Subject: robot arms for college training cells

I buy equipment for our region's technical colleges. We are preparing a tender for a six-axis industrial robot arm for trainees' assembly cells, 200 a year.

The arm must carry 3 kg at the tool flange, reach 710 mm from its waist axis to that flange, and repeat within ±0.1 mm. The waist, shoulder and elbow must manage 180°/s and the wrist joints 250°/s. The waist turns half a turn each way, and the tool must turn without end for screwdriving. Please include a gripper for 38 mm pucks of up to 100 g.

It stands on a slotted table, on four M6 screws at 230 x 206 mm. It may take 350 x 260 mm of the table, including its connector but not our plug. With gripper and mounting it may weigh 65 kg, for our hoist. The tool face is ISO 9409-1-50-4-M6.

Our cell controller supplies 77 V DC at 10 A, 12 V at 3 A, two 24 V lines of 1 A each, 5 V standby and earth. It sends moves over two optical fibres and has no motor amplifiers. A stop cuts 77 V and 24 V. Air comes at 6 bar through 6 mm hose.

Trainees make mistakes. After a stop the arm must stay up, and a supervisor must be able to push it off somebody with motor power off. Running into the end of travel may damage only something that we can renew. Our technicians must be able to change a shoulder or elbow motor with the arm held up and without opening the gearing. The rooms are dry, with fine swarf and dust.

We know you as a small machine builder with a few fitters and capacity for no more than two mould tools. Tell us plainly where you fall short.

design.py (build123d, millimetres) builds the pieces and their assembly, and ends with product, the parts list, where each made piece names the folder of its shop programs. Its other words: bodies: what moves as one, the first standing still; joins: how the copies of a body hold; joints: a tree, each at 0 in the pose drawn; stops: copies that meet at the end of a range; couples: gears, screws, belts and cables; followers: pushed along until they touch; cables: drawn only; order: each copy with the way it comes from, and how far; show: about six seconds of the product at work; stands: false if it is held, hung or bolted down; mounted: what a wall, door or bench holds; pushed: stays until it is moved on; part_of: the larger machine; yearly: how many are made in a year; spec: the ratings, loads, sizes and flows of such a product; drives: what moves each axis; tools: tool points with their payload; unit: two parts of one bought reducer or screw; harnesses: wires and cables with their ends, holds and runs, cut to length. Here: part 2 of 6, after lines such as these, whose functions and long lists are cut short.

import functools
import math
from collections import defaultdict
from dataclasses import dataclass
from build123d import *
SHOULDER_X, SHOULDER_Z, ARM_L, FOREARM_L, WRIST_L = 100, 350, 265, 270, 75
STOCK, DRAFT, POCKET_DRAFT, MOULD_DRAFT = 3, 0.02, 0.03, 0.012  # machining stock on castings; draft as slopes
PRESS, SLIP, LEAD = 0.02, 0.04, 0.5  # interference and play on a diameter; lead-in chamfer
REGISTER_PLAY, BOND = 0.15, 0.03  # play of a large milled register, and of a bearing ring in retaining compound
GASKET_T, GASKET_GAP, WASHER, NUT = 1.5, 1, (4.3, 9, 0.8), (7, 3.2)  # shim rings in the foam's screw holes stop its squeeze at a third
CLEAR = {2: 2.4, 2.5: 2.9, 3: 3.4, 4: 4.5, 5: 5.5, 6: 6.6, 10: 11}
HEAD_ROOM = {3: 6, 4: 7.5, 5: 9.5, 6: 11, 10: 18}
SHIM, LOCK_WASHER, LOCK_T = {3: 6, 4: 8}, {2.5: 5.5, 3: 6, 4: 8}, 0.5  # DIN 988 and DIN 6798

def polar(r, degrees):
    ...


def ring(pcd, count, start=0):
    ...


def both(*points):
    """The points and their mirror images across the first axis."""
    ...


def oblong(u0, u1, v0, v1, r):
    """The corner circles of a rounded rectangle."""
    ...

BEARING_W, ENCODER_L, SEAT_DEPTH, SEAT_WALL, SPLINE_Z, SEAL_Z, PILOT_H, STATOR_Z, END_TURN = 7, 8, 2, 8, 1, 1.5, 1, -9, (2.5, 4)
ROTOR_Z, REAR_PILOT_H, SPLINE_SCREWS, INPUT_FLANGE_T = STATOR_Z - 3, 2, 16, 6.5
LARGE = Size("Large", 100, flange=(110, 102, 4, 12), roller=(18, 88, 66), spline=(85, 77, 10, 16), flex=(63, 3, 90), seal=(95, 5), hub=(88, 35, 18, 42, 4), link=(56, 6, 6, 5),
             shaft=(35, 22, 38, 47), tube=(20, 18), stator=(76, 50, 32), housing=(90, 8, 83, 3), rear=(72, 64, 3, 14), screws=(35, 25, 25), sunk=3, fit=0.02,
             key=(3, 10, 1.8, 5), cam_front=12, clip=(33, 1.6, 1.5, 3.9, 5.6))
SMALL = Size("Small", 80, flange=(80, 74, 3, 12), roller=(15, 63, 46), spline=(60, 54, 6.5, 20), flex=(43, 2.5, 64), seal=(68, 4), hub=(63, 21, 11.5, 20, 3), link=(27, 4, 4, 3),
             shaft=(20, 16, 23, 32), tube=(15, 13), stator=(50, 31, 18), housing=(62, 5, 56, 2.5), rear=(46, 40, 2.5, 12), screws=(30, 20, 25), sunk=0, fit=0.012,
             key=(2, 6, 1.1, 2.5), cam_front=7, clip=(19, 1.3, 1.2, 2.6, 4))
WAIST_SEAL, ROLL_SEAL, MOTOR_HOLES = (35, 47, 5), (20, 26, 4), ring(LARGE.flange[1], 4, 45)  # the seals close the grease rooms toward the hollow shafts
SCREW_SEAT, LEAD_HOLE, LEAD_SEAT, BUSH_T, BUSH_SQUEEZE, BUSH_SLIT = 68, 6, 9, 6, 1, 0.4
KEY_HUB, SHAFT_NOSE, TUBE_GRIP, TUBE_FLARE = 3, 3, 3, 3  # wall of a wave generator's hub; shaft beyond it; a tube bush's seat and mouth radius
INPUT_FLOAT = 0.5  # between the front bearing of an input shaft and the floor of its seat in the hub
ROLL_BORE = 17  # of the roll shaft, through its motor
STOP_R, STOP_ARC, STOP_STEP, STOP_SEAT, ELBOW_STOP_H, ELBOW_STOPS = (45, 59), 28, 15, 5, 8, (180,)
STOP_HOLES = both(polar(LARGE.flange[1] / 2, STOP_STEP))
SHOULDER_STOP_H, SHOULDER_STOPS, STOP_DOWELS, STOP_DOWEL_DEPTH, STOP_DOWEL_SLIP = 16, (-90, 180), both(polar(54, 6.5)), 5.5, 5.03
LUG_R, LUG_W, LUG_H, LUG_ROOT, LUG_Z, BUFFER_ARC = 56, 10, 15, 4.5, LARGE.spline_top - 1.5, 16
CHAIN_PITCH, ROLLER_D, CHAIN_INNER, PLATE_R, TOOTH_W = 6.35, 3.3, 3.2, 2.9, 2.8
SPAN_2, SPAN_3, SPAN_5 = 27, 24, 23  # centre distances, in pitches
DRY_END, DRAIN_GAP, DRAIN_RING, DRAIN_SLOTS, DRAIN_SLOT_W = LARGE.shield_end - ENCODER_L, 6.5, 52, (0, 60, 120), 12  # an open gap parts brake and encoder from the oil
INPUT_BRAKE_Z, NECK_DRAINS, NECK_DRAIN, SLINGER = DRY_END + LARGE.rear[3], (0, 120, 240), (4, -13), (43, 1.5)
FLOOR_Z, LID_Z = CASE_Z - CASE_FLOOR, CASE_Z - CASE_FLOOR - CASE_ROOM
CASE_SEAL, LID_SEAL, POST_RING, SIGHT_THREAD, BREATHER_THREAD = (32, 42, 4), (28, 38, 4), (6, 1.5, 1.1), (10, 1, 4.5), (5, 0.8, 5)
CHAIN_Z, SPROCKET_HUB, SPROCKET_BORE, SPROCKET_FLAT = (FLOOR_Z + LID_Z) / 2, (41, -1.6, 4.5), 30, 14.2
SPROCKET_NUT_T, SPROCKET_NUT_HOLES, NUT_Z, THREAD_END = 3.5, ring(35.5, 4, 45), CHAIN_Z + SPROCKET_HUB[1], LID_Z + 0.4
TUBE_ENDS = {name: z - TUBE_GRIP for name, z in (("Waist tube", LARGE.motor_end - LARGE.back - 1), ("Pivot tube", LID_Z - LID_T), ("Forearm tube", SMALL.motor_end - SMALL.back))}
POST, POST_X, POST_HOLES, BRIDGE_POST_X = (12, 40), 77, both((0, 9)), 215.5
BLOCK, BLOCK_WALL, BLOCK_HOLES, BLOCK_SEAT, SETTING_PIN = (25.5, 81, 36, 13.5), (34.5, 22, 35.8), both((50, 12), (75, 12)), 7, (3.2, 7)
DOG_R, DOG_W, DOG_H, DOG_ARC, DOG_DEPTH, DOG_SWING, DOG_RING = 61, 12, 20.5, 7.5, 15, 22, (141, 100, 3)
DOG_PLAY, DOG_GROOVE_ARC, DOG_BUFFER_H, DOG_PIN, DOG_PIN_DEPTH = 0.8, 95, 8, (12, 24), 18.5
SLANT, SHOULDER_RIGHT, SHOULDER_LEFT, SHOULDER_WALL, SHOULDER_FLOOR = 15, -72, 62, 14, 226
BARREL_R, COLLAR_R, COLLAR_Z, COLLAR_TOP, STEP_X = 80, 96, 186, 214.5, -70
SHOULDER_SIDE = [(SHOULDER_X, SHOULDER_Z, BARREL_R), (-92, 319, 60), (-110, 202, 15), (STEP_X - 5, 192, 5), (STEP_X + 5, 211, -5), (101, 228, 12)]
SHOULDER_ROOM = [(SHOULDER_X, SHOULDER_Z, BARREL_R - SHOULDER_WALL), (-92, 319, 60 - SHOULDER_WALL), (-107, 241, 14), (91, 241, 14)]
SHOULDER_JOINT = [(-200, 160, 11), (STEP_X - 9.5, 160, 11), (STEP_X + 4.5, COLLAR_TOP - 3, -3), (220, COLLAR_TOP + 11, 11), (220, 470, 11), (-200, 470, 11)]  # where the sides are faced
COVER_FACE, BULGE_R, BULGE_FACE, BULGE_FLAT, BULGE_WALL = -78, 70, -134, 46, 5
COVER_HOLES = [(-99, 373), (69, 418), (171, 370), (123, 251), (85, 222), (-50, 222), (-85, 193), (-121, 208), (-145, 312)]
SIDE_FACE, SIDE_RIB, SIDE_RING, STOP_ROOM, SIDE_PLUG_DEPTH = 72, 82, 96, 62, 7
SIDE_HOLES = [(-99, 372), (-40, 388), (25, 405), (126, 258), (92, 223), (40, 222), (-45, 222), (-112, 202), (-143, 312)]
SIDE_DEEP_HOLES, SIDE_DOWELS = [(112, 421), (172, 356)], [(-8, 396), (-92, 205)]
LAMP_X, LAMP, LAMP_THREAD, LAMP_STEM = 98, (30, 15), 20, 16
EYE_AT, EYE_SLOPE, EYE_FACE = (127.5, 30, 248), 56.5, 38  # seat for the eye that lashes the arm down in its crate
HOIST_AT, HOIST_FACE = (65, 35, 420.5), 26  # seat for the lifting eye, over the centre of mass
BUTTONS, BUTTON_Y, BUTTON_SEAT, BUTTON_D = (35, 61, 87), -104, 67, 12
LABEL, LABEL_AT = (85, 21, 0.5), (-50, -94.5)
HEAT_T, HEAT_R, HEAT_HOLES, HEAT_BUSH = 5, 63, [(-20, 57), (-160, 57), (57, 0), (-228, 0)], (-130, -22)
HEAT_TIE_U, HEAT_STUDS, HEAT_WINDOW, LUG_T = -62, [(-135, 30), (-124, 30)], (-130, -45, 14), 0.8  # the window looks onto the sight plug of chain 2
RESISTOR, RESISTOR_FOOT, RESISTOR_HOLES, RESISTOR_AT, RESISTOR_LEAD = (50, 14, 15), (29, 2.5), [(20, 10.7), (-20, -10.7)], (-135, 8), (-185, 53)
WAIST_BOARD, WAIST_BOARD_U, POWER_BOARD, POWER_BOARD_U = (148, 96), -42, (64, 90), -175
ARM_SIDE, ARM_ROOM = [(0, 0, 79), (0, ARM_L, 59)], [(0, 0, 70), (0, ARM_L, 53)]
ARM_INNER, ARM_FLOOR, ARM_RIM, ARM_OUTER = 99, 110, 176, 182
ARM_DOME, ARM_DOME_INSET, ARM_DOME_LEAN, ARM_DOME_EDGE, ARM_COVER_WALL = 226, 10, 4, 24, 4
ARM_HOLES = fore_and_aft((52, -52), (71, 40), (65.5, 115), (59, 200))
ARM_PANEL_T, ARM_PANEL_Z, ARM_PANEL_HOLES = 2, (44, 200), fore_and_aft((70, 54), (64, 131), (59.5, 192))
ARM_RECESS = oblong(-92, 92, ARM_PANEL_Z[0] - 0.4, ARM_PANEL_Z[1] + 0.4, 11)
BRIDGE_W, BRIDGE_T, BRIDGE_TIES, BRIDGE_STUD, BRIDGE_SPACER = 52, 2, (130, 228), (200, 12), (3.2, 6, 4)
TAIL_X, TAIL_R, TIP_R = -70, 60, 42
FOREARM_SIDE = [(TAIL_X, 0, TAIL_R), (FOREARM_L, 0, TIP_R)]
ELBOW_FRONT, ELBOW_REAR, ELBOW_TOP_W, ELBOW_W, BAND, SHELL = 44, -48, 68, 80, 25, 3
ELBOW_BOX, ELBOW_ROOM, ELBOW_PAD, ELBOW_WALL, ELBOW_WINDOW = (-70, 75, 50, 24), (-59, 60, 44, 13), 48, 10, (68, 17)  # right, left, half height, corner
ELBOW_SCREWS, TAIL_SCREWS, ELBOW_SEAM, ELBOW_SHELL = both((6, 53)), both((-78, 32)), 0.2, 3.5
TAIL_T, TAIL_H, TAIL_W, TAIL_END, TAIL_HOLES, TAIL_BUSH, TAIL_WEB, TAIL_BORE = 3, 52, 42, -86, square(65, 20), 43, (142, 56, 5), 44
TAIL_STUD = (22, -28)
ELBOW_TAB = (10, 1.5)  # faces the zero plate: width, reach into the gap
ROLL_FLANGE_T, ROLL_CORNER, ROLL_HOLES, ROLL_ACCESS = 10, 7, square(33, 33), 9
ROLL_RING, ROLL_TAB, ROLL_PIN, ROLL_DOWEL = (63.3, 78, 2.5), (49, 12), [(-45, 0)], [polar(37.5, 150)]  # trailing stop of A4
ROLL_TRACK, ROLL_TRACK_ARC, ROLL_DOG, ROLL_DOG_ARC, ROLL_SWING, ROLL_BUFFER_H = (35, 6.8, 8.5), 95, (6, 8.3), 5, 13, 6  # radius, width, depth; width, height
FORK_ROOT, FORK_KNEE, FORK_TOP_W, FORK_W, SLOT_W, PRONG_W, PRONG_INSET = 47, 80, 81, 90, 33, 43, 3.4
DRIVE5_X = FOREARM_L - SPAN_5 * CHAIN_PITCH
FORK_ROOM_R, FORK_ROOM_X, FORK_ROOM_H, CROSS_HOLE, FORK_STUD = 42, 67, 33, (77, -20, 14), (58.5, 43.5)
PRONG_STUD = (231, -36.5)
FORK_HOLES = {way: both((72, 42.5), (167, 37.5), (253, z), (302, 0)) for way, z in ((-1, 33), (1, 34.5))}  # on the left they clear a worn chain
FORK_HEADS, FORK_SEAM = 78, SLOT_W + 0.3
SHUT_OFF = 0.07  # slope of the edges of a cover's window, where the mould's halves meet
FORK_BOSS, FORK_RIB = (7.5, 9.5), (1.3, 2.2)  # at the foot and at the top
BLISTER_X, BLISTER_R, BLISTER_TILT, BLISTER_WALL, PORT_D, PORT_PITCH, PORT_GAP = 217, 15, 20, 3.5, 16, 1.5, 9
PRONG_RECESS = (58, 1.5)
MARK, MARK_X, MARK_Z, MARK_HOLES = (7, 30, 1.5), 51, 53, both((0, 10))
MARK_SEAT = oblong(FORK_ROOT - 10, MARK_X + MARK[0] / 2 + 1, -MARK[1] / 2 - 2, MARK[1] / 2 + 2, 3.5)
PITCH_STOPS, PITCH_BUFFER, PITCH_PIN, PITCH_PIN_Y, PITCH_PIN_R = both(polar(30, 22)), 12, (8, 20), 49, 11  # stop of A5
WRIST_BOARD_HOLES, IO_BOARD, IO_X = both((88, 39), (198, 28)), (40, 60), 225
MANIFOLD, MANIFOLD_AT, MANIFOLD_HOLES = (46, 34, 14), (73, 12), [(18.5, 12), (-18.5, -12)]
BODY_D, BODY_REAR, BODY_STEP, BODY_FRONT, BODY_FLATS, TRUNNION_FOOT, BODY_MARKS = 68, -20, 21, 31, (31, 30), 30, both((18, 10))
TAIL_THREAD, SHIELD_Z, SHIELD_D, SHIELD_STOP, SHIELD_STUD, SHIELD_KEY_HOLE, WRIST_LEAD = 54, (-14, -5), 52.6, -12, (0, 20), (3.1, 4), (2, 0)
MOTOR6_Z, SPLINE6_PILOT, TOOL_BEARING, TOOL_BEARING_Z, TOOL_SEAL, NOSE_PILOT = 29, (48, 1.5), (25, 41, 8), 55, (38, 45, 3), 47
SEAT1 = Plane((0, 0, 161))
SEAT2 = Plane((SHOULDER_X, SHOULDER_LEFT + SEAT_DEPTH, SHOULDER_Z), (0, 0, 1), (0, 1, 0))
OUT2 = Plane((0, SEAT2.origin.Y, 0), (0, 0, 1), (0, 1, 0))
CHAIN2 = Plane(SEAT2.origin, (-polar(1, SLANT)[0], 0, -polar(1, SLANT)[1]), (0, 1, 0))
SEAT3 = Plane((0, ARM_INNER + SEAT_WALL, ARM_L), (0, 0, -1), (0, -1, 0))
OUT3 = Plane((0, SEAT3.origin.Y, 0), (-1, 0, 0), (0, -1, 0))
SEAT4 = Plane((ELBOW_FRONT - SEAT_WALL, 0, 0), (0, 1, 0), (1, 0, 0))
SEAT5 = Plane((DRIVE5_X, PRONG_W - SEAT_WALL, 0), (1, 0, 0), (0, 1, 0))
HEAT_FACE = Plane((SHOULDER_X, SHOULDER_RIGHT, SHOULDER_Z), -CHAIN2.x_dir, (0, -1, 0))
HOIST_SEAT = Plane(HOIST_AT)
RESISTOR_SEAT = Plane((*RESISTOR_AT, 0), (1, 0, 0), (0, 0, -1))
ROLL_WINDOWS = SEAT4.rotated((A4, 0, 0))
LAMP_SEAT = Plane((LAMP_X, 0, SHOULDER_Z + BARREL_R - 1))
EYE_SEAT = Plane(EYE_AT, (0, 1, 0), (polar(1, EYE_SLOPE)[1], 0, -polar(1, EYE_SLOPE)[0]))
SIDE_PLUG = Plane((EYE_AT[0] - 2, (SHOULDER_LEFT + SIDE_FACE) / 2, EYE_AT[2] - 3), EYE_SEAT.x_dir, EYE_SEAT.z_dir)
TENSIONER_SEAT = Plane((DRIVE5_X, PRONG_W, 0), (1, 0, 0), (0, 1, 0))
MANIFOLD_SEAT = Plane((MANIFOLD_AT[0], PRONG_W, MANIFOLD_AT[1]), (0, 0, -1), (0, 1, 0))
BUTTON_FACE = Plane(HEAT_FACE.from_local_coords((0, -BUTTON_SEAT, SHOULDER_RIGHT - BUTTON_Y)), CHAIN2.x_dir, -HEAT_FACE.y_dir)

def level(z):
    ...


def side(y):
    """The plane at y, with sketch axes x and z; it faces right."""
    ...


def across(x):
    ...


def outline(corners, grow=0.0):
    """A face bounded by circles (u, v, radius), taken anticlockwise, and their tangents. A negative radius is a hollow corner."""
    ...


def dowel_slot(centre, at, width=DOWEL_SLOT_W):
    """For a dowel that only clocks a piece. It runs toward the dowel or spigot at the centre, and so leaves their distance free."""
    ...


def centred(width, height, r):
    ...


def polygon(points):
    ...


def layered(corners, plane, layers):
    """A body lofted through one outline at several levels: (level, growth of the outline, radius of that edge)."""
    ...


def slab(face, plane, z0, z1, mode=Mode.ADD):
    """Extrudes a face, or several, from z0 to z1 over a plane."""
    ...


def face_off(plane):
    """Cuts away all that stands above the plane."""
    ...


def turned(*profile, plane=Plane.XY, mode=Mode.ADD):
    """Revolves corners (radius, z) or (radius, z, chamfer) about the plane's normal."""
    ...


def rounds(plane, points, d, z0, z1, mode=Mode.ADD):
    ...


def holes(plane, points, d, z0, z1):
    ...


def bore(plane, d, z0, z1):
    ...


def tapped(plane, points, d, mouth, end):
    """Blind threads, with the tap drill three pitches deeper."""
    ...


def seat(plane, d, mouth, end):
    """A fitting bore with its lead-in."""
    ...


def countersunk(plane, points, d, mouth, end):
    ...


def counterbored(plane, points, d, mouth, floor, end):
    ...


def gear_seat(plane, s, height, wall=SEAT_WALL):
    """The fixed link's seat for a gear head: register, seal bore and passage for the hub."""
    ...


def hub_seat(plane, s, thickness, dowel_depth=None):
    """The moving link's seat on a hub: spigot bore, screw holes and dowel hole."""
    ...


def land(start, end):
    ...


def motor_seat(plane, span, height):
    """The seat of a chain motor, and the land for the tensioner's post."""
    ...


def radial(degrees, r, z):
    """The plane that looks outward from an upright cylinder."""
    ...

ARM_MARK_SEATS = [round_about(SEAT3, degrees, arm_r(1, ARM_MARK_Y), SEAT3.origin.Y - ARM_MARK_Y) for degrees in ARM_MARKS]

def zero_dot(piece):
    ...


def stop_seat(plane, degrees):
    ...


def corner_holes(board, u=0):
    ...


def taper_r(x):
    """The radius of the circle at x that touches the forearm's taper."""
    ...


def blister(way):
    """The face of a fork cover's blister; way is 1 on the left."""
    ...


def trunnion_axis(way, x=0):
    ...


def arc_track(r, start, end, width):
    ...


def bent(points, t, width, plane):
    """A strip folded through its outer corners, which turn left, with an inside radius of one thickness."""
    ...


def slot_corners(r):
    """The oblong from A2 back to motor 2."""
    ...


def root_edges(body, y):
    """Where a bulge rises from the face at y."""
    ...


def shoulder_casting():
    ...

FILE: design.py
def make_shoulder_housing():
    s, hub_z = LARGE, SEAT1.origin.Z + LARGE.hub[1]
    joint = outline(SHOULDER_JOINT)
    with BuildPart() as housing:
        add(shoulder_casting())
        slab(joint, side(SHOULDER_RIGHT), 0, 40, Mode.SUBTRACT)
        slab(joint, side(SHOULDER_LEFT), -40, 0, Mode.SUBTRACT)
        face_off(-level(COLLAR_Z))
        bore(Plane.XY, s.hub[0] + 2, COLLAR_Z, hub_z)
        hub_seat(SEAT1, s, SHOULDER_FLOOR - hub_z, 9)
        bore(Plane.XY, SCREW_SEAT, SHOULDER_FLOOR, SHOULDER_FLOOR + 4)
        holes(level(COLLAR_Z), [(DOG_R, 0)], DOG_PIN[0], 0, DOG_PIN_DEPTH)
        tapped(side(SHOULDER_RIGHT), COVER_HOLES, 3, 0, -8)
        tapped(HEAT_FACE, HEAT_HOLES, 4, 0, -9)
        tapped(side(SHOULDER_LEFT), SIDE_HOLES + SIDE_DEEP_HOLES, 5, 0, 13)
        holes(side(SHOULDER_LEFT), SIDE_DOWELS, 6, 0, 11)
        bore(LAMP_SEAT, LAMP[0] + 2, 0, 4)
        bore(LAMP_SEAT, LAMP_THREAD, -SHOULDER_WALL - 3, 0)
        bore(EYE_SEAT, EYE_FACE, 0, 4)
        bore(EYE_SEAT, 10, -SHOULDER_WALL - 2, 0)
        bore(HOIST_SEAT, HOIST_FACE, 0, 9)
        bore(HOIST_SEAT, 10, -SHOULDER_WALL - 2, 0)
        zero_dot("Shoulder housing")
    return housing.part


@functools.cache
def side_plate_casting():
    inner = SHOULDER_LEFT - STOCK
    with BuildPart() as casting:
        add(layered(SHOULDER_SIDE, side, [(inner, 0, 0), (SIDE_FACE, -DRAFT * (SIDE_FACE - inner), 0)]))
        add(layered(slot_corners(58), side, [(SIDE_FACE, 0, 0), (SIDE_RIB, -2, 4)]))
        fillet(root_edges(casting, SIDE_FACE), 2)
        foot, top = SIDE_FACE - SEAT2.origin.Y, SIDE_RING + STOCK - SEAT2.origin.Y
        turned((0, foot), (BARREL_R - 0.5, foot), (BARREL_R - 0.5 - DRAFT * (top - foot), top), (0, top), plane=SEAT2)
        turned((0, inner - SEAT2.origin.Y), (40, inner - SEAT2.origin.Y), (41, foot + STOCK), (STOP_ROOM - STOCK - 1, foot + STOCK, 3), (STOP_ROOM - STOCK, top), (0, top), plane=SEAT2, mode=Mode.SUBTRACT)
    return casting.part


def make_side_plate():
    """The shoulder's left wall, which carries drive 2."""
    s, joint = LARGE, side(SHOULDER_LEFT)
    with BuildPart() as plate:
        add(side_plate_casting())
        face_off(joint)
        face_off(-side(SIDE_RING))
        bore(SEAT2, 2 * STOP_ROOM, SEAT_WALL, SIDE_RING)
        gear_seat(SEAT2, s, SEAT_DEPTH + 1)
        holes(SEAT2, ring(s.flange[1], 360 // STOP_STEP), s.flange[2], 0, SEAT_WALL)
        for degrees in SHOULDER_STOPS:
            holes(stop_seat(SEAT2, degrees), STOP_DOWELS, 5, -STOP_DOWEL_DEPTH, 0)
        tapped(motor_seat(CHAIN2, SPAN_2, SEAT_DEPTH), MOTOR_HOLES, s.flange[2], 0, 8)
        counterbored(CHAIN2, [(POST_X + u, v) for u, v in POST_HOLES], 4, SIDE_RING - CHAIN2.origin.Y, 12, 0)
        counterbored(joint, SIDE_HOLES, 5, SHOULDER_LEFT - SIDE_RIB, -4.5, 0)
        counterbored(joint, SIDE_DEEP_HOLES, 5, SHOULDER_LEFT - SIDE_RING, -24, 0)
        holes(joint, SIDE_DOWELS[:1], 6, SHOULDER_LEFT - SIDE_FACE, 0)
        slab(dowel_slot(*SIDE_DOWELS), joint, SHOULDER_LEFT - SIDE_FACE, 0, Mode.SUBTRACT)
        tapped(SIDE_PLUG, [(0, 0)], 5, 3, -SIDE_PLUG_DEPTH)
        zero_dot("Side plate")
    return plate.part


@functools.cache
def shoulder_cover_casting():
    inner, knee = SHOULDER_RIGHT - GASKET_GAP + STOCK, BULGE_FACE + 13
    with BuildPart() as casting:
        add(layered(SHOULDER_SIDE, side, [(inner, 0, 0), (COVER_FACE, -0.3, 2.5)]))
        add(layered(slot_corners(BULGE_R), side, [(COVER_FACE, 0, 0), (knee, -3, 20), (BULGE_FACE, BULGE_FLAT - BULGE_R, 6)]))
        fillet(root_edges(casting, COVER_FACE), 1.5)
        add(layered(slot_corners(BULGE_R - BULGE_WALL), side, [(inner, 0.5, 0), (knee + 3, -3, 15), (BULGE_FACE + BULGE_WALL, BULGE_FLAT - BULGE_R + 4, 6)]), mode=Mode.SUBTRACT)
    return casting.part


def make_shoulder_cover():
    with BuildPart() as cover:
        add(shoulder_cover_casting())
        face_off(-side(SHOULDER_RIGHT - GASKET_GAP))
        counterbored(side(COVER_FACE), COVER_HOLES, 3, 2, -3, COVER_FACE - SHOULDER_RIGHT)
        holes(BUTTON_FACE, [(u, 0) for u in BUTTONS], 19, 0, 3)
        holes(BUTTON_FACE, [(u, 0) for u in BUTTONS], BUTTON_D, -BULGE_WALL - 1, 0)
    return cover.part


def make_button_label():
    """Self-adhesive plate under the release buttons."""
    with BuildPart() as label:
        slab(outline(centred(*LABEL[:2], 1)), Plane.XY, 0, LABEL[2])
    return label.part


def make_shoulder_gasket():
    with BuildPart() as gasket:
        slab(outline(SHOULDER_SIDE, -0.5), Plane.XY, 0, GASKET_T)
        slab(outline(SHOULDER_ROOM), Plane.XY, 0, GASKET_T, Mode.SUBTRACT)
        holes(Plane.XY, COVER_HOLES, SHIM[3], 0, GASKET_T)
    return gasket.part


def make_heat_plate():
    """Carries the waist amplifier, the power conditioner and the braking resistor, and leads their heat into the housing."""
    with BuildPart() as plate:
        slab(outline([(0, 0, HEAT_R), (-SPAN_2 * CHAIN_PITCH, 0, HEAT_R)]), Plane.XY, 0, HEAT_T)
        holes(Plane.XY, HEAT_HOLES, CLEAR[4], 0, HEAT_T)
        holes(Plane.XY, corner_holes(WAIST_BOARD, WAIST_BOARD_U) + corner_holes(POWER_BOARD, POWER_BOARD_U), 3, 0, HEAT_T)
        holes(RESISTOR_SEAT, RESISTOR_HOLES, 3, -HEAT_T, 0)
        holes(Plane.XY, [RESISTOR_LEAD], LEAD_SEAT, 0, HEAT_T)
        holes(Plane.XY, [HEAT_BUSH], SMALL.hub[3], 0, HEAT_T)
        holes(Plane.XY, both((HEAT_TIE_U, 7)), 6, 0, HEAT_T)
        holes(Plane.XY, HEAT_STUDS, 4, 0, HEAT_T)
        holes(Plane.XY, [HEAT_WINDOW[:2]], HEAT_WINDOW[2], 0, HEAT_T)
    return plate.part


def stop_sector(arc):
    with BuildSketch() as plan:
        Circle(STOP_R[1])
        Circle(STOP_R[0], mode=Mode.SUBTRACT)
        Polygon((0, 0), polar(2 * STOP_R[1], -arc), polar(2 * STOP_R[1], arc), align=None, mode=Mode.INTERSECT)
    return plan.sketch


def stop_block(height):
    """It slips over two dowels, which take the blow, and two screws hold it down."""
    with BuildPart() as block:
        slab(stop_sector(STOP_ARC), Plane.XY, 0, height)
        counterbored(Plane.XY, STOP_HOLES, 4, height, STOP_SEAT, 0)
        holes(Plane.XY, STOP_DOWELS, STOP_DOWEL_SLIP, 0, STOP_DOWEL_DEPTH)
    return block.part


def make_stop_block():
    """Of A3. It is low, so that the fork rolls past it."""
    with BuildPart() as block:
        add(stop_block(ELBOW_STOP_H))
        zero_dot("Stop block")
    return block.part


def make_shoulder_stop_block():
    return stop_block(SHOULDER_STOP_H)


def lug_plan(d=LARGE.hub[0], reach=LUG_R, width=LUG_W):
    """A rim with a stop lug: that of a large hub, unless sizes are given."""
    r, half, blend = d / 2, width / 2, LUG_ROOT
    root = math.sqrt((r + blend) ** 2 - (half + blend) ** 2)
    return [(0, 0, r), (root, -half - blend, -blend), (reach - 2.5, 2.5 - half, 2.5), (reach - 2.5, half - 2.5, 2.5), (root, half + blend, -blend)]


def make_stop_buffer():
    """Is bonded over the lug, and renewed after a crash."""
    with BuildPart() as buffer:
        slab(stop_sector(BUFFER_ARC), Plane.XY, 0, LUG_H)
        slab(outline(lug_plan(), BOND), Plane.XY, 0, LUG_H, Mode.SUBTRACT)
    return buffer.part


# ======== Upper arm ========
@functools.cache
def upper_arm_casting():
    inner, rim = ARM_INNER - STOCK, ARM_RIM + STOCK
    with BuildPart() as room:
        add(layered(ARM_ROOM, side, [(ARM_FLOOR, 0, 4), (rim, POCKET_DRAFT * (rim - ARM_FLOOR), 0)]))
        for x, z in ARM_HOLES:  # bosses for the cover's screws
            turned((0, -1), (8, -1), (6, rim - ARM_FLOOR + 1), (0, rim - ARM_FLOOR + 1), plane=Plane((x, ARM_FLOOR, z), (math.copysign(1, x), 0, 0), (0, 1, 0)), mode=Mode.SUBTRACT)
    with BuildPart() as casting:
        add(layered(ARM_SIDE, side, [(inner, 0, 0), (rim, DRAFT * (rim - inner), 0)]))
        add(room.part, mode=Mode.SUBTRACT)
    return casting.part


def arm_panel_face(grow=0.0):
    half = [ARM_SIDE[0][2] + (ARM_SIDE[1][2] - ARM_SIDE[0][2]) * z / ARM_L for z in (ARM_PANEL_Z[0] + 7, ARM_PANEL_Z[1] - 7)]
    low, high = (half[0] - 7, ARM_PANEL_Z[0] + 7), (half[1] - 7, ARM_PANEL_Z[1] - 7)
    return outline([(*low, 7), (*high, 7), (-high[0], high[1], 7), (-low[0], low[1], 7)], grow)


def make_upper_arm():
    s, inner, floor = LARGE, side(ARM_INNER), ARM_FLOOR - SEAT3.origin.Y
    with BuildPart() as arm:
        add(upper_arm_casting())
        face_off(inner)
        face_off(-side(ARM_RIM))
        slab(outline(ARM_RECESS), inner, -ARM_PANEL_T, 0, Mode.SUBTRACT)
        tapped(inner, ARM_PANEL_HOLES, 3, 0, -ARM_PANEL_T - 7)
        hub_seat(OUT2, s, SEAT_WALL)
        bore(OUT2.offset(s.hub[1] + SEAT_WALL), SCREW_SEAT, 0, floor)
        gear_seat(SEAT3, s, ARM_RIM - SEAT3.origin.Y)
        holes(SEAT3, ring(s.flange[1], 360 // STOP_STEP), s.flange[2], 0, SEAT_WALL)
        for degrees in ELBOW_STOPS:
            holes(stop_seat(SEAT3, degrees), STOP_DOWELS, 5, -STOP_DOWEL_DEPTH, 0)
        holes(motor_seat(SEAT3, SPAN_3, floor), MOTOR_HOLES, s.flange[2], 0, SEAT_WALL)
        slab(land(BRIDGE_POST_X - 30, BRIDGE_POST_X + 30), SEAT3, -floor, 0, Mode.SUBTRACT)
        countersunk(SEAT3, [(x + u, v) for x in (POST_X, BRIDGE_POST_X) for u, v in POST_HOLES], 4, SEAT_WALL - ARM_PANEL_T, 0)
        tapped(side(ARM_RIM), ARM_HOLES, 3, 0, 8)
        for mark in ARM_MARK_SEATS:
            bore(mark, 2.5, -6, 1)
        zero_dot("Upper arm")
    return arm.part


def make_arm_panel():
    with BuildPart() as panel:
        slab(arm_panel_face(), Plane.XY, 0, ARM_PANEL_T)
        countersunk(Plane.XY, ARM_PANEL_HOLES, 3, ARM_PANEL_T, 0)
    return panel.part


@functools.cache
def arm_cover_casting():
    inner, swell, wall = ARM_RIM + GASKET_GAP - STOCK, DRAFT * (ARM_RIM - ARM_INNER + STOCK), ARM_COVER_WALL
    with BuildPart() as casting:
        add(layered(ARM_SIDE, side, [(inner, swell, 0), (ARM_OUTER, swell - 0.3, 3)]))
        add(layered(ARM_SIDE, side, [(ARM_OUTER, -ARM_DOME_INSET, 0), (ARM_DOME, -ARM_DOME_INSET - ARM_DOME_LEAN, ARM_DOME_EDGE)]))
        fillet(root_edges(casting, ARM_OUTER), 1.5)
        add(layered(ARM_SIDE, side, [(inner, 1 - ARM_DOME_INSET - wall, 0), (ARM_DOME - wall, 0.7 - ARM_DOME_INSET - ARM_DOME_LEAN - wall, ARM_DOME_EDGE - wall)]), mode=Mode.SUBTRACT)
    return casting.part


def make_arm_cover():
    with BuildPart() as cover:
        add(arm_cover_casting())
        face_off(side(ARM_RIM + GASKET_GAP))
        counterbored(side(ARM_OUTER), ARM_HOLES, 3, 0, 3, ARM_OUTER - ARM_RIM)
    return cover.part


def make_arm_gasket():
    with BuildPart() as gasket:
        slab(outline(ARM_SIDE, 1), Plane.XY, 0, GASKET_T)
        slab(outline(ARM_SIDE, -11), Plane.XY, 0, GASKET_T, Mode.SUBTRACT)
        holes(Plane.XY, ARM_HOLES, SHIM[3], 0, GASKET_T)
    return gasket.part


def make_cable_bridge():
    """Leads the harness over the case of chain 3."""
    with BuildPart() as bridge:
        slab(outline(oblong(BRIDGE_TIES[0] - 8, BRIDGE_TIES[-1] + 8, -BRIDGE_W / 2, BRIDGE_W / 2, 4)), Plane.XY, 0, BRIDGE_T)
        holes(Plane.XY, [(BRIDGE_POST_X + u, v) for u, v in POST_HOLES] + [BRIDGE_STUD], CLEAR[4], 0, BRIDGE_T)
        holes(Plane.XY, lid_holes(SPAN_3)[-2:], CLEAR[3], 0, BRIDGE_T)
        holes(Plane.XY, both(*((x, 6) for x in BRIDGE_TIES)), 5, 0, BRIDGE_T)
    return bridge.part


# ======== Elbow ========
@functools.cache
def elbow_casting():
    rear, front, floor = ELBOW_REAR - STOCK, ELBOW_FRONT + STOCK, SEAT4.origin.X - STOCK
    box, room = [oblong(right, left, -half, half, r) for right, left, half, r in (ELBOW_BOX, ELBOW_ROOM)]
    with BuildPart() as casting:
        add(layered(box, across, [(rear, 0, 0), (front, -DRAFT * (front - rear), 0)]))
        add(layered(room, across, [(rear, 0, 0), (floor, -POCKET_DRAFT * (floor - rear), 3)]), mode=Mode.SUBTRACT)
    return casting.part


def make_elbow_housing():
    hub = OUT3.offset(LARGE.hub[1])
    with BuildPart() as housing:
        add(elbow_casting())
        for plane in (across(ELBOW_FRONT), -across(ELBOW_REAR), -hub):
            face_off(plane)
        hub_seat(OUT3, LARGE, ELBOW_WALL)
        bore(hub, SCREW_SEAT, ELBOW_WALL, ELBOW_WALL + 8)
        bore(side(ELBOW_BOX[0]), ELBOW_WINDOW[0], -ELBOW_WINDOW[1], 0)  # lets the driver reach the hub's screws
        gear_seat(SEAT4, SMALL, 8)
        holes(SEAT4, SMALL.flange_holes, SMALL.flange[2], 0, SEAT_WALL)
        holes(ROLL_WINDOWS, ROLL_HOLES, ROLL_ACCESS, -SEAT_WALL, SEAT_WALL)  # let the driver reach the fork's screws
        holes(SEAT4, ROLL_PIN, 5, -SEAT_WALL, SEAT_WALL)
        tapped(across(ELBOW_REAR), TAIL_HOLES, 4, 0, 10)
        for way in (1, -1):
            holes(Plane.XY, ELBOW_SCREWS, 12, way * ELBOW_PAD, way * (ELBOW_PAD + 3))
            holes(Plane.XY, ELBOW_SCREWS, 3, way * ELBOW_PAD, way * (ELBOW_PAD - 12))
    return housing.part


def make_tail_bracket():
    """Carries the elbow covers' tails and the harness."""
    with BuildPart() as bracket:
        bent([(TAIL_END, -TAIL_H), (ELBOW_REAR, -TAIL_H), (ELBOW_REAR, TAIL_H), (TAIL_END, TAIL_H)], TAIL_T, 2 * TAIL_W, Plane.XZ)
        web = across(ELBOW_REAR)
        slab(outline(centred(*TAIL_WEB)), web, -TAIL_T, 0)
        holes(web, TAIL_HOLES, CLEAR[4], -TAIL_T, 0)
        holes(web, [(TAIL_BUSH, 0)], SMALL.hub[3], -TAIL_T, 0)
        bore(web, TAIL_BORE, -TAIL_T, 0)
        holes(web, [TAIL_STUD], 3, -TAIL_T, 0)
        holes(Plane.XY, TAIL_SCREWS, 3, -TAIL_H, TAIL_H)
    return bracket.part


def elbow_side(y):
    """A side plane that leans inward by the draft."""
    return Plane((0, y + math.copysign(DRAFT * BAND, y), 0), (1, 0, 0), (0, -1, -math.copysign(DRAFT, y))) if abs(y) > ELBOW_TOP_W else side(y)


def elbow_skin(wall):
    """The upper half of the elbow's outside, with stock on its rim, or the room inside a cover of this wall."""
    with BuildPart() as skin:
        add(layered(FOREARM_SIDE, elbow_side, [(way * (w - k * wall), grow - (1.6 - k) * wall, r - wall) for way in (-1, 1)
                                               for w, k, grow, r in ((ELBOW_W, 1, -BAND, 20), (ELBOW_TOP_W, 0.6, 0, 9))[::-way]]))
        face_off(Plane((ELBOW_FRONT + 0.5 - wall, 0, 0), z_dir=(1, 0, DRAFT)))
        if not wall:
            tab = oblong(ELBOW_FRONT - 3, ELBOW_FRONT + ELBOW_TAB[1], -ELBOW_TAB[0] / 2, ELBOW_TAB[0] / 2, 1)
            add(layered(tab, level, [(-STOCK, DRAFT * MARK_Z, 0), (MARK_Z + 0.5, 0, 0)]))
        face_off(-level(ELBOW_SEAM - STOCK))
    return skin.part


@functools.cache
def elbow_cover_casting():
    right, left, half, r = ELBOW_BOX
    with BuildPart() as room:
        add(elbow_skin(ELBOW_SHELL))
        holes(Plane.XY, ELBOW_SCREWS, 11, ELBOW_PAD - 2, TAIL_R)
        holes(Plane.XY, TAIL_SCREWS, 11, TAIL_H - 2, TAIL_R)
    with BuildPart() as casting:
        add(elbow_skin(0))
        add(room.part, mode=Mode.SUBTRACT)
        slab(outline(oblong(right, left, -half, half, r)), across(ELBOW_FRONT), -ELBOW_SHELL - 1, 2 * ELBOW_TAB[1], Mode.SUBTRACT)
        slab(outline([(0, 0, LARGE.hub[0] / 2 + 1.5), (-ELBOW_FRONT, 0, 20)]), OUT3, 0, LARGE.hub[1] + 6, Mode.SUBTRACT)
    return casting.part


@functools.cache
def make_elbow_top_cover():
    with BuildPart() as cover:
        add(elbow_cover_casting())
        face_off(-level(ELBOW_SEAM))
        for points, pad in ((ELBOW_SCREWS, ELBOW_PAD), (TAIL_SCREWS, TAIL_H)):
            holes(Plane.XY, points, 14, pad - STOCK, pad)
            counterbored(Plane.XY, points, 3, TAIL_R + 1, pad + 4, pad)
    return cover.part


def make_elbow_bottom_cover():
    with BuildPart() as cover:
        add(make_elbow_top_cover())
        mirror(about=Plane.XY, mode=Mode.REPLACE)
    return cover.part


# ======== Fork ========
FORK_ROOM = [(DRIVE5_X, 0, FORK_ROOM_R), (FORK_ROOM_X + 10, FORK_ROOM_H - 13, 10), (FORK_ROOM_X + 10, 13 - FORK_ROOM_H, 10)]
ROLL_FLANGE = centred(*(2 * (v + ROLL_CORNER) for v in ROLL_HOLES[0]), ROLL_CORNER)


@functools.cache
def fork_pattern():
    """The fork's outside as cast, parted on its middle plane."""
    wide, high, root = PRONG_W + STOCK + 1, TAIL_R, FORK_ROOT - STOCK - 1
    lean = DRAFT * high
    with BuildPart() as pattern:
        for way in (1, -1):
            slab(polygon([(way * y, z) for y, z in ((SLOT_W, 0), (SLOT_W + lean, -high), (wide - lean, -high), (wide, 0), (wide - lean, high), (SLOT_W + lean, high))]), Plane.YZ, 0, FOREARM_L + TIP_R)
        slab(outline(FOREARM_SIDE, -1), Plane.XZ, -wide - 1, wide + 1, Mode.INTERSECT)
        slab(outline([FOREARM_SIDE[0], (DRIVE5_X, 0, taper_r(DRIVE5_X))]), Plane.XZ, -SLOT_W - 2, SLOT_W + 2)
        slab(polygon([(root, 0), (root + lean, high + 1), (-200, high + 1), (-200, -high - 1), (root + lean, -high - 1)]), Plane.XZ, -wide - 1, wide + 1, Mode.SUBTRACT)
        fillet([e for e in pattern.edges().filter_by(GeomType.ELLIPSE) if DRIVE5_X < e.center().X < DRIVE5_X + TAIL_R and abs(e.center().Y) < SLOT_W + 2], 2)
    return pattern.part

def fork_core(reach):
    """The room for drive 5, out to this far from the middle plane."""
    with BuildPart() as core:
        add(layered(FORK_ROOM, side, [(-reach, 0, 0), (SEAT5.origin.Y - STOCK, 0, 3)]))
        rounds(SEAT5, [(0, 0)], SMALL.hub[0] - 2 * STOCK, -STOCK - 1, reach - SEAT5.origin.Y)
    return core.part


def make_fork():
    s, bearing = SMALL, LARGE.bearing_seat
    with BuildPart() as fork:
        add(fork_pattern())
        add(fork_core(PRONG_W + 10), mode=Mode.SUBTRACT)
        for plane in (-across(FORK_ROOT), side(-PRONG_W), -side(PRONG_W)):
            face_off(plane)
        for way in (1, -1):
            slab(outline(FOREARM_SIDE, 5) - outline(FOREARM_SIDE, -PRONG_INSET), Plane.XZ, way * SLOT_W, way * PRONG_W, Mode.SUBTRACT)
            tapped(Plane.XZ, FORK_HOLES[-way][:2], 3, way * PRONG_W, way * (PRONG_W - 8))
            tapped(Plane.XZ, FORK_HOLES[-way][2:], 3, way * PRONG_W, way * (PRONG_W - 6))
            axis = trunnion_axis(way, FOREARM_L)
            seat(axis, bearing, PRONG_W, PRONG_W - BEARING_W)
            bore(axis, bearing - 4, 0, PRONG_W)
            bore(axis, PRONG_RECESS[0], 0, SLOT_W + PRONG_RECESS[1])
        hub = SEAT4.offset(s.hub[1])
        slab(outline(ROLL_FLANGE, LEAD), hub, -ROLL_FLANGE_T, 0, Mode.SUBTRACT)
        seat(hub, s.hub[3], 0, FORK_ROOM_X - hub.origin.X)
        tapped(hub, ROLL_HOLES, 5, 0, 12.5)
        holes(hub, ROLL_DOWEL, 5, 0, 5)
        gear_seat(SEAT5, s, 7)
        holes(SEAT5, s.flange_holes, s.flange[2], 0, SEAT_WALL)
        holes(side(PRONG_W), [CROSS_HOLE[:2]], CROSS_HOLE[2], 0, 15)
        tapped(side(-PRONG_W), [FORK_STUD], 4, 0, -9)
        tapped(side(-PRONG_W), WRIST_BOARD_HOLES + corner_holes(IO_BOARD, IO_X) + [PRONG_STUD], 3, 0, -6)
        tapped(TENSIONER_SEAT, BLOCK_HOLES, 3, 0, -6)
        tapped(MANIFOLD_SEAT, MANIFOLD_HOLES, 3, 0, -7)
        holes(trunnion_axis(1, FOREARM_L), PITCH_STOPS, 6, PRONG_W - 6, PRONG_W)
        slab(outline(MARK_SEAT), Plane.XY, MARK_Z, TAIL_R, Mode.SUBTRACT)
        tapped(Plane((MARK_X, 0, MARK_Z)), MARK_HOLES, 2.5, 0, -6)
    return fork.part


def fork_skin(wall):
    """A prong's outside on the left, or the room inside a cover of this wall, which is open at the root as high as the fork."""
    face, edge, flat, root = FORK_W - wall, FORK_TOP_W - 0.7 * wall, taper_r(FORK_KNEE) - BAND, FORK_ROOT + wall
    fall, sill = 2 * (FORK_W - FORK_TOP_W), PRONG_W if wall else FORK_SEAM
    bevel = polygon([(face, flat), (face - fall, flat + 2 * BAND), (face + 40, flat + 2 * BAND), (face + 40, -flat - 2 * BAND), (face - fall, -flat - 2 * BAND), (face, -flat)])
    with BuildPart() as skin:
        add(layered(FOREARM_SIDE, side, [(FORK_SEAM, -wall, 0), (edge, -wall - MOULD_DRAFT * (edge - FORK_SEAM), 5 - wall), (face, -BAND - 0.2 * wall, 20)]))
        slab(polygon([(root, sill), (root + MOULD_DRAFT * FORK_W, sill + FORK_W), (-200, sill + FORK_W), (-200, sill)]), Plane.XY, -2 * TAIL_R, 2 * TAIL_R, Mode.SUBTRACT)
        extrude(across(FORK_KNEE) * bevel, 50, dir=Vector(FORK_KNEE - FORK_ROOT, FORK_TOP_W - ELBOW_TOP_W, 0).normalized(), both=True, mode=Mode.SUBTRACT)
        if wall:
            end = min(skin.faces().filter_by(GeomType.PLANE), key=lambda f: f.normal_at().X)
            fillet([e for e in end.edges() if e.center().Y > sill + 1], wall / 2)
    return skin.part


def root_window():
    """The way for the fork through a cover's root wall."""
    half, foot = taper_r(FORK_ROOT) - SHELL + 0.2, SHUT_OFF * (PRONG_W - FORK_SEAM)
    with BuildPart() as window:
        loft([side(y) * Pos(FORK_ROOT, 0) * Face.make_rect(2 * (SHELL + grow), 2 * (half + grow)) for y, grow in ((FORK_SEAM, foot), (PRONG_W, 0))], ruled=True)
    return window.part


def blister_section(wall):
    return outline([(0, 0, BLISTER_R), (0, 8, BLISTER_R + 0.5)], -wall)


@functools.cache
def fork_cover_outside(way):
    """Drawn on the left for either side; way is 1 for the left cover."""
    with BuildPart() as bulb:
        slab(blister_section(0), blister(1), -55, 0)
        face_off(side(FORK_W - 2))
    with BuildPart() as outside:
        add(fork_skin(0))
        add(bulb.part)
        bore(blister(1), 2 * BLISTER_R - 0.4, 0, 60)
        holes(Plane.XZ, FORK_HOLES[way], HEAD_ROOM[3], -FORK_W, -FORK_HEADS)
    return outside.part


@functools.cache
def fork_cover_moulding(way):
    with BuildPart() as room:
        add(fork_skin(SHELL))
        for x, z in FORK_HOLES[way]:  # screw bosses, each with a rib to the wall
            boss = Plane((x, 0, z), (0, 0, z) if z else (1, 0, 0), (0, 1, 0))
            turned((0, PRONG_W), (FORK_BOSS[0] / 2, PRONG_W), (FORK_BOSS[1] / 2, FORK_W), (0, FORK_W), plane=boss, mode=Mode.SUBTRACT)
            loft([boss.offset(y) * polygon([(0, -t / 2), (12, -t / 2), (12, t / 2), (0, t / 2)]) for y, t in zip((PRONG_W + 1, FORK_W), FORK_RIB)], mode=Mode.SUBTRACT)
        bore(blister(1), 2 * (BLISTER_R + SHELL), -BLISTER_WALL, 60)
    with BuildPart() as moulding:
        add(fork_cover_outside(way))
        add([room.part, root_window()], mode=Mode.SUBTRACT)
        slab(blister_section(SHELL), blister(1), -50, -BLISTER_WALL, Mode.SUBTRACT)
        for x, z in FORK_HOLES[way]:
            turned((0, PRONG_W), (CLEAR[3] / 2 + 0.35, PRONG_W), (CLEAR[3] / 2, FORK_HEADS - 3), (CLEAR[3] / 2, FORK_HEADS), (0, FORK_HEADS), plane=Plane((x, 0, z), z_dir=(0, 1, 0)), mode=Mode.SUBTRACT)
    return moulding.part


def fork_cover(way):
    with BuildPart() as cover:
        add(fork_cover_moulding(way))
        bore(blister(1), PORT_D + 0.5, -BLISTER_WALL, 0)
    return cover.part


def make_left_fork_cover():
    with BuildPart() as cover:
        add(fork_cover(1))
        zero_dot("Left fork cover")
    return cover.part


def make_right_fork_cover():
    with BuildPart() as cover:
        add(fork_cover(-1))
        mirror(about=Plane.XZ, mode=Mode.REPLACE)
    return cover.part


def roll_track():
    return arc_track(ROLL_TRACK[0], -ROLL_TRACK_ARC, ROLL_TRACK_ARC, ROLL_TRACK[1])


def roll_dog():
    return arc_track(ROLL_TRACK[0], -ROLL_DOG_ARC, ROLL_DOG_ARC, ROLL_DOG[0])


def make_roll_stop_ring():
    """Rides on the roll hub. The elbow's pin trails its tab until its dog meets a buffer in the hub's groove, so that the stop lies beyond half a turn each way."""
    with BuildPart() as stop:
        slab(outline(lug_plan(ROLL_RING[1], *ROLL_TAB)), Plane.XY, 0, ROLL_RING[2])
        slab(roll_dog(), level(ROLL_RING[2]), 0, ROLL_DOG[1])
        bore(Plane.XY, ROLL_RING[0], 0, ROLL_RING[2])
    return stop.part


def make_roll_buffer():
    """Is pressed into an end of the roll hub's groove. It takes the 5 J of full speed in a quarter of its length, below the reducer's peak torque."""
    r, width = ROLL_TRACK[0], ROLL_TRACK[1] + 0.2
    reach = 2 * math.degrees(math.asin((ROLL_DOG[0] + width) / 4 / r))
    with BuildPart() as buffer:
        slab(arc_track(r, ROLL_DOG_ARC + ROLL_SWING + reach, ROLL_TRACK_ARC, width), Plane.XY, 0, ROLL_BUFFER_H)
    return buffer.part


def make_pitch_buffer():
    with BuildPart() as buffer:
        rounds(Plane.XY, [(0, 0)], PITCH_BUFFER, 0, BUSH_T)
        bore(Plane.XY, 5.4, 0, BUSH_T)
    return buffer.part


def make_zero_plate():
    """Its notch faces the elbow cover's tab at the zero of A4."""
    with BuildPart() as plate:
        slab(outline(centred(*MARK[:2], 1.5)), Plane.XY, 0, MARK[2])
        holes(Plane.XY, MARK_HOLES, CLEAR[2.5], 0, MARK[2])
        holes(Plane.XY, [(-MARK[0] / 2, 0)], 3, 0, MARK[2])
    return plate.part


# ======== Drives ========
def motor_room(s, front, end):
    """Corners of the stator's bore and the front bearing's seat, from the open end forward; front is the motor's face."""
    stator, bearing, stop = (s.stator[0] + SLIP) / 2, s.bearing_seat / 2, front + STATOR_Z - END_TURN[1]
    return [(stator, end, 0.2), (stator, stop), (stator - 1.5, stop), (stator - 1.5, front + STATOR_Z + 0.5), (bearing, front + STATOR_Z + 0.5, 0.3), (bearing, front - 1), (bearing - 2, front - 1)]


def motor_flange(s):
    """Corners of the pilot and flange that fit a reducer."""
    pilot, rim = (s.flex[2] - SLIP) / 2, s.flange[0] / 2
    return [(pilot, PILOT_H, 0.3), (pilot, 0), (rim, 0, 0.3), (rim, -s.housing[1], 0.3)]


def motor_housing(s):
    r = s.housing[0] / 2
    with BuildPart() as housing:
        turned((s.bearing_seat / 2 - 2, PILOT_H), *motor_flange(s), (r, -s.housing[1]), (r, s.housing_end, LEAD), *motor_room(s, 0, s.housing_end))
        holes(Plane.XY, s.flange_holes, CLEAR[s.flange[2]], -s.housing[1], 0)
        tapped(Plane.XY, s.shield_holes, s.housing[3], s.housing_end, s.housing_end + 7.5)
        bore(radial(0, r, s.lead_z), LEAD_SEAT, -9, 0)
    return housing.part


def make_large_motor_housing():
    return motor_housing(LARGE)


def make_small_motor_housing():
    return motor_housing(SMALL)


def rear_pilot(s, z, inner):
    """Corners of the spigot that centres the brake or encoder behind a face at z."""
    r = (s.rear_pilot - SLIP) / 2
    return [(r, z), (r, z - REAR_PILOT_H, 0.3), (inner, z - REAR_PILOT_H)]


def end_shield(s):
    bearing, r, floor = s.bearing_seat / 2, s.housing[0] / 2, s.rear_bearing - BEARING_W - 0.1
    with BuildPart() as shield:
        turned((bearing, s.rear_bearing, LEAD), (s.stator[0] / 2, s.rear_bearing, LEAD), (s.stator[0] / 2, s.housing_end), (r, s.housing_end, LEAD), (r, s.shield_end, LEAD),
               *rear_pilot(s, s.shield_end, bearing - 2), (bearing - 2, floor), (bearing, floor))
        holes(Plane.XY, s.shield_holes, CLEAR[s.housing[3]], s.shield_end, s.housing_end)
        holes(Plane.XY, s.rear_holes, s.rear[2], s.shield_end, s.rear_bearing)
    return shield.part


def make_large_end_shield():
    return end_shield(LARGE)


def make_small_end_shield():
    return end_shield(SMALL)


def stepped_shaft(inside, front, steps):
    """steps: (diameter, z at which it ends), from the front backward. Each step has a lead-in."""
    corners = [(inside / 2, front), (steps[0][0] / 2, front, 0.3)]
    for (d, z), (after, _) in zip(steps, steps[1:]):
        way, large, small = 1 if d > after else -1, max(d, after) / 2, min(d, after) / 2
        corners += [(large, z + way * LEAD), *[(large - 0.2, z)] * (large - small > 0.6), (small, z)][::way]
    d, end = steps[-1]
    with BuildPart() as shaft:
        turned(*corners, (d / 2, end, 0.3), (inside / 2, end))
    return shaft.part


def motor_steps(s, braked=True):
    """Seat of the front bearing, the rotor's collar, and the seats of rotor, rear bearing, brake and encoder."""
    steps = [(s.seat_d, -1 - BEARING_W), (s.shaft[2], STATOR_Z), (s.shaft[2] + 2, ROTOR_Z), (s.shaft[2] - SLIP, s.rear_bearing), (s.seat_d, s.shield_end - 1)]
    return steps + [(s.brake_bore - SLIP, s.brake_end - 1)] * braked + [(s.shaft[0] - 1 - SLIP, (s.brake_end if braked else s.shield_end) - ENCODER_L)]


def brake_flat(s, face):
    """The mill's way over a shaft, for the flat that carries the torque of a brake on this face."""
    return outline(oblong(-14, 14, face - s.rear[3] - 2 * ENCODER_L, face - 1, 4.5))


def sprocket_flat():
    """The same for a sprocket."""
    return outline(oblong(-14, 14, LID_Z - 10, CHAIN_Z + SPROCKET_HUB[2], 4.5))


def key_floor(s):
    return across(s.shaft[0] / 2 - s.key[2])


def key_plan(s, seat_z=0, tight=PRESS):
    """A keyseat, P9 in width; seat_z: where the gear head's seat lies on the shaft."""
    width, length, _, z = s.key
    return outline([(0, seat_z + z + way * (length - width) / 2, (width - tight) / 2) for way in (-1, 1)])


def clip_groove(s, seat_z):
    """Its diameter and its two sides."""
    return s.clip[0], seat_z + s.cam_front, seat_z + s.cam_front + s.clip[1]


def cam_seat(s, seat_z):
    """The keyseat and the circlip's groove for a wave generator."""
    d, low, high = clip_groove(s, seat_z)
    slab(key_plan(s, seat_z), key_floor(s), 0, s.key[0], Mode.SUBTRACT)
    add(sleeve(d, s.shaft[2], low, high), mode=Mode.SUBTRACT)


def inline_shaft(s, inside, front, braked=True):
    with BuildPart() as shaft:
        add(stepped_shaft(inside, s.back + front, motor_steps(s, braked)))
        cam_seat(s, s.back)
        if braked:
            slab(brake_flat(s, s.shield_end), across(s.brake_flat), 0, 1, Mode.SUBTRACT)
    return shaft.part


WAIST_SEAL_Z, ROLL_SEAL_Z, SEAT6_Z = LARGE.spline_top + 1 + BEARING_W - WAIST_SEAL[2], SMALL.spline_top + 2, BODY_FRONT - SPLINE_Z
SPROCKET_STEPS = [(CASE_SEAL[0] - SLIP, CHAIN_Z + SPROCKET_HUB[2]), (SPROCKET_BORE - SLIP, THREAD_END)]  # the seal's track; the seat, which ends in an M30 x 1 thread


def make_waist_shaft():
    return inline_shaft(LARGE, LARGE.shaft[1], WAIST_SEAL_Z + WAIST_SEAL[2])


def make_roll_shaft():
    """Its bore widens toward the rear, where the forearm tube may lean from its short seat in the hub."""
    with BuildPart() as shaft:
        add(inline_shaft(SMALL, SMALL.shaft[1], ROLL_SEAL_Z + ROLL_SEAL[2], braked=False))
        bore(Plane.XY, ROLL_BORE, SMALL.shield_end - ENCODER_L, 0)
    return shaft.part


def make_pitch_shaft():
    return inline_shaft(SMALL, 0, SMALL.cam_front + SHAFT_NOSE)


def make_chain_motor_shaft():
    with BuildPart() as shaft:
        add(stepped_shaft(0, 0, motor_steps(LARGE, braked=False) + SPROCKET_STEPS))
        slab(sprocket_flat(), across(SPROCKET_FLAT), 0, 1, Mode.SUBTRACT)
    return shaft.part


def make_input_shaft():
    """Carries the brake, which so holds the arm without the chain."""
    s = LARGE
    steps = [(s.seat_d, -s.back - 1 - BEARING_W), (s.shaft[2], INPUT_BRAKE_Z - 1), (s.brake_bore - SLIP, DRY_END - 1), *SPROCKET_STEPS, (LID_SEAL[0] - SLIP, LID_Z - LID_SEAL[2])]
    with BuildPart() as shaft:
        add(stepped_shaft(s.shaft[1], s.cam_front + BEARING_W, steps))
        slab(key_plan(s), key_floor(s), 0, s.key[0], Mode.SUBTRACT)
        slab(brake_flat(s, INPUT_BRAKE_Z), across(s.brake_flat), 0, 1, Mode.SUBTRACT)
        slab(sprocket_flat(), across(SPROCKET_FLAT), 0, 1, Mode.SUBTRACT)
    return shaft.part


def make_tool_shaft():
    s, front = SMALL, [(d, MOTOR6_Z + z) for d, z in motor_steps(SMALL)[:3]]
    steps = front + [(s.shaft[2] - SLIP, SHIELD_Z[1]), (s.seat_d, SHIELD_Z[0] - 1), (s.shaft[0] - 1 - SLIP, SHIELD_Z[0] - ENCODER_L)]
    with BuildPart() as shaft:
        add(stepped_shaft(0, SEAT6_Z + s.cam_front + SHAFT_NOSE, steps))
        cam_seat(s, SEAT6_Z)
    return shaft.part


NECK_MOUTHS = [radial(degrees, LARGE.rear[0] / 2, NECK_DRAIN[1]) for degrees in NECK_DRAINS]


def make_input_cover():
    """Its neck carries the brake, and drains what the gear head's bearing may weep."""
    s, bearing, floor, end, neck = LARGE, LARGE.bearing_seat / 2, -1 - BEARING_W, INPUT_BRAKE_Z + LARGE.back, LARGE.rear[0] / 2
    with BuildPart() as cover:
        turned((bearing, PILOT_H, LEAD), *motor_flange(s)[:3], (s.flange[0] / 2, -INPUT_FLANGE_T, 0.3), (neck, -INPUT_FLANGE_T), (neck, end, 0.3),
               *rear_pilot(s, end, bearing - 2), (bearing - 2, floor), (bearing, floor))
        holes(Plane.XY, s.flange_holes, CLEAR[s.flange[2]], -INPUT_FLANGE_T, 0)
        tapped(Plane.XY, s.rear_holes, s.rear[2], end, end + 8)
        for mouth in NECK_MOUTHS:
            bore(mouth, NECK_DRAIN[0], -neck / 2, 0)
    return cover.part


def output_hub(s, recess, hollow=True):
    """The blank of a hub with its screw holes; recess: corners of its underside, from the middle outward."""
    d, face, heads, spigot, rise = s.hub
    tube, register = (s.tube[0] + SLIP) / 2 * hollow, (s.spline[0] + SLIP) / 2
    with BuildPart() as hub:
        turned((tube, recess[0][1]), *recess, (register, s.spline_top), (register, s.spline_top - 1.5, 0.3), (d / 2, s.spline_top - 1.5), (d / 2, face, LEAD),
               ((spigot - SLIP) / 2, face), ((spigot - SLIP) / 2, face + rise, LEAD), (tube, face + rise, *[LEAD] * hollow))
        counterbored(Plane.XY, s.spline_holes, s.flange[2], face, heads, s.spline_top)
    return hub.part


def link_threads(s, depth):
    tapped(Plane.XY, s.link_holes, s.link[1], s.hub[1], s.hub[1] - depth)
    holes(Plane.XY, s.dowel, s.link[3], s.hub[1] - s.link[3] - 3, s.hub[1])


def seated_hub(floor):
    """A large hub with the seat for a shaft's seal or bearing, down to this floor."""
    s, bearing = LARGE, LARGE.bearing_seat / 2
    with BuildPart() as hub:
        add(output_hub(s, [(bearing - 2, floor + 1), (bearing - 2, floor), (bearing, floor), (bearing, s.spline_top, LEAD)]))
        link_threads(s, 12)
    return hub.part


def make_waist_hub():
    return seated_hub(WAIST_SEAL_Z + WAIST_SEAL[2])


def make_large_hub():
    """The input cover locates the shaft. The bearing here is bonded where it comes to lie, so that the hub's screws can't squeeze the pair."""
    with BuildPart() as hub:
        add(seated_hub(LARGE.cam_front + BEARING_W + INPUT_FLOAT))
        slab(outline(lug_plan()) - Face(Wire.make_circle(LARGE.hub[0] / 2 - LEAD)), level(LUG_Z), 0, LUG_H)
        zero_dot("Large hub")
    return hub.part


def make_small_hub():
    nose = SMALL.cam_front + SHAFT_NOSE + 1
    with BuildPart() as hub:
        add(output_hub(SMALL, [(10.8, nose), (10.8, ROLL_SEAL_Z), (20, ROLL_SEAL_Z), (20, SMALL.spline_top)], hollow=False))
        link_threads(SMALL, 8.2)
    return hub.part


def make_roll_hub():
    """Its flange takes the fork's screws from behind, clear of drives 4 and 5."""
    s, seal, mouth, face = SMALL, ROLL_SEAL[1] / 2, ROLL_SEAL_Z, level(SMALL.hub[1])
    floor = mouth + ROLL_SEAL[2]
    with BuildPart() as hub:
        add(output_hub(s, [(seal - 2, floor + 1), (seal - 2, floor), (seal, floor), (seal, mouth, 0.3), (20, mouth), (20, s.spline_top)]))
        slab(outline(ROLL_FLANGE) - Face(Wire.make_circle(s.hub[0] / 2 - 1)), face, -ROLL_FLANGE_T, 0)
        counterbored(face, ROLL_HOLES, 5, -ROLL_FLANGE_T, -ROLL_FLANGE_T / 2, 0)
        holes(face, ROLL_DOWEL, 5, -ROLL_FLANGE_T, 0)
        slab(roll_track(), face.offset(-ROLL_FLANGE_T), 0, ROLL_TRACK[2], Mode.SUBTRACT)
    return hub.part


def cable_tube(s, end):
    """Keeps the harness off the running shaft."""
    top, (outer, inner) = s.hub[1] + s.hub[4], s.tube
    with BuildPart() as tube:
        turned((inner / 2, top, 0.4), (outer / 2, top), (outer / 2, end, 0.3), (inner / 2, end, 0.4))
    return tube.part


def make_waist_tube():
    return cable_tube(LARGE, TUBE_ENDS["Waist tube"])


def make_pivot_tube():
    return cable_tube(LARGE, TUBE_ENDS["Pivot tube"])


def make_forearm_tube():
    return cable_tube(SMALL, TUBE_ENDS["Forearm tube"])
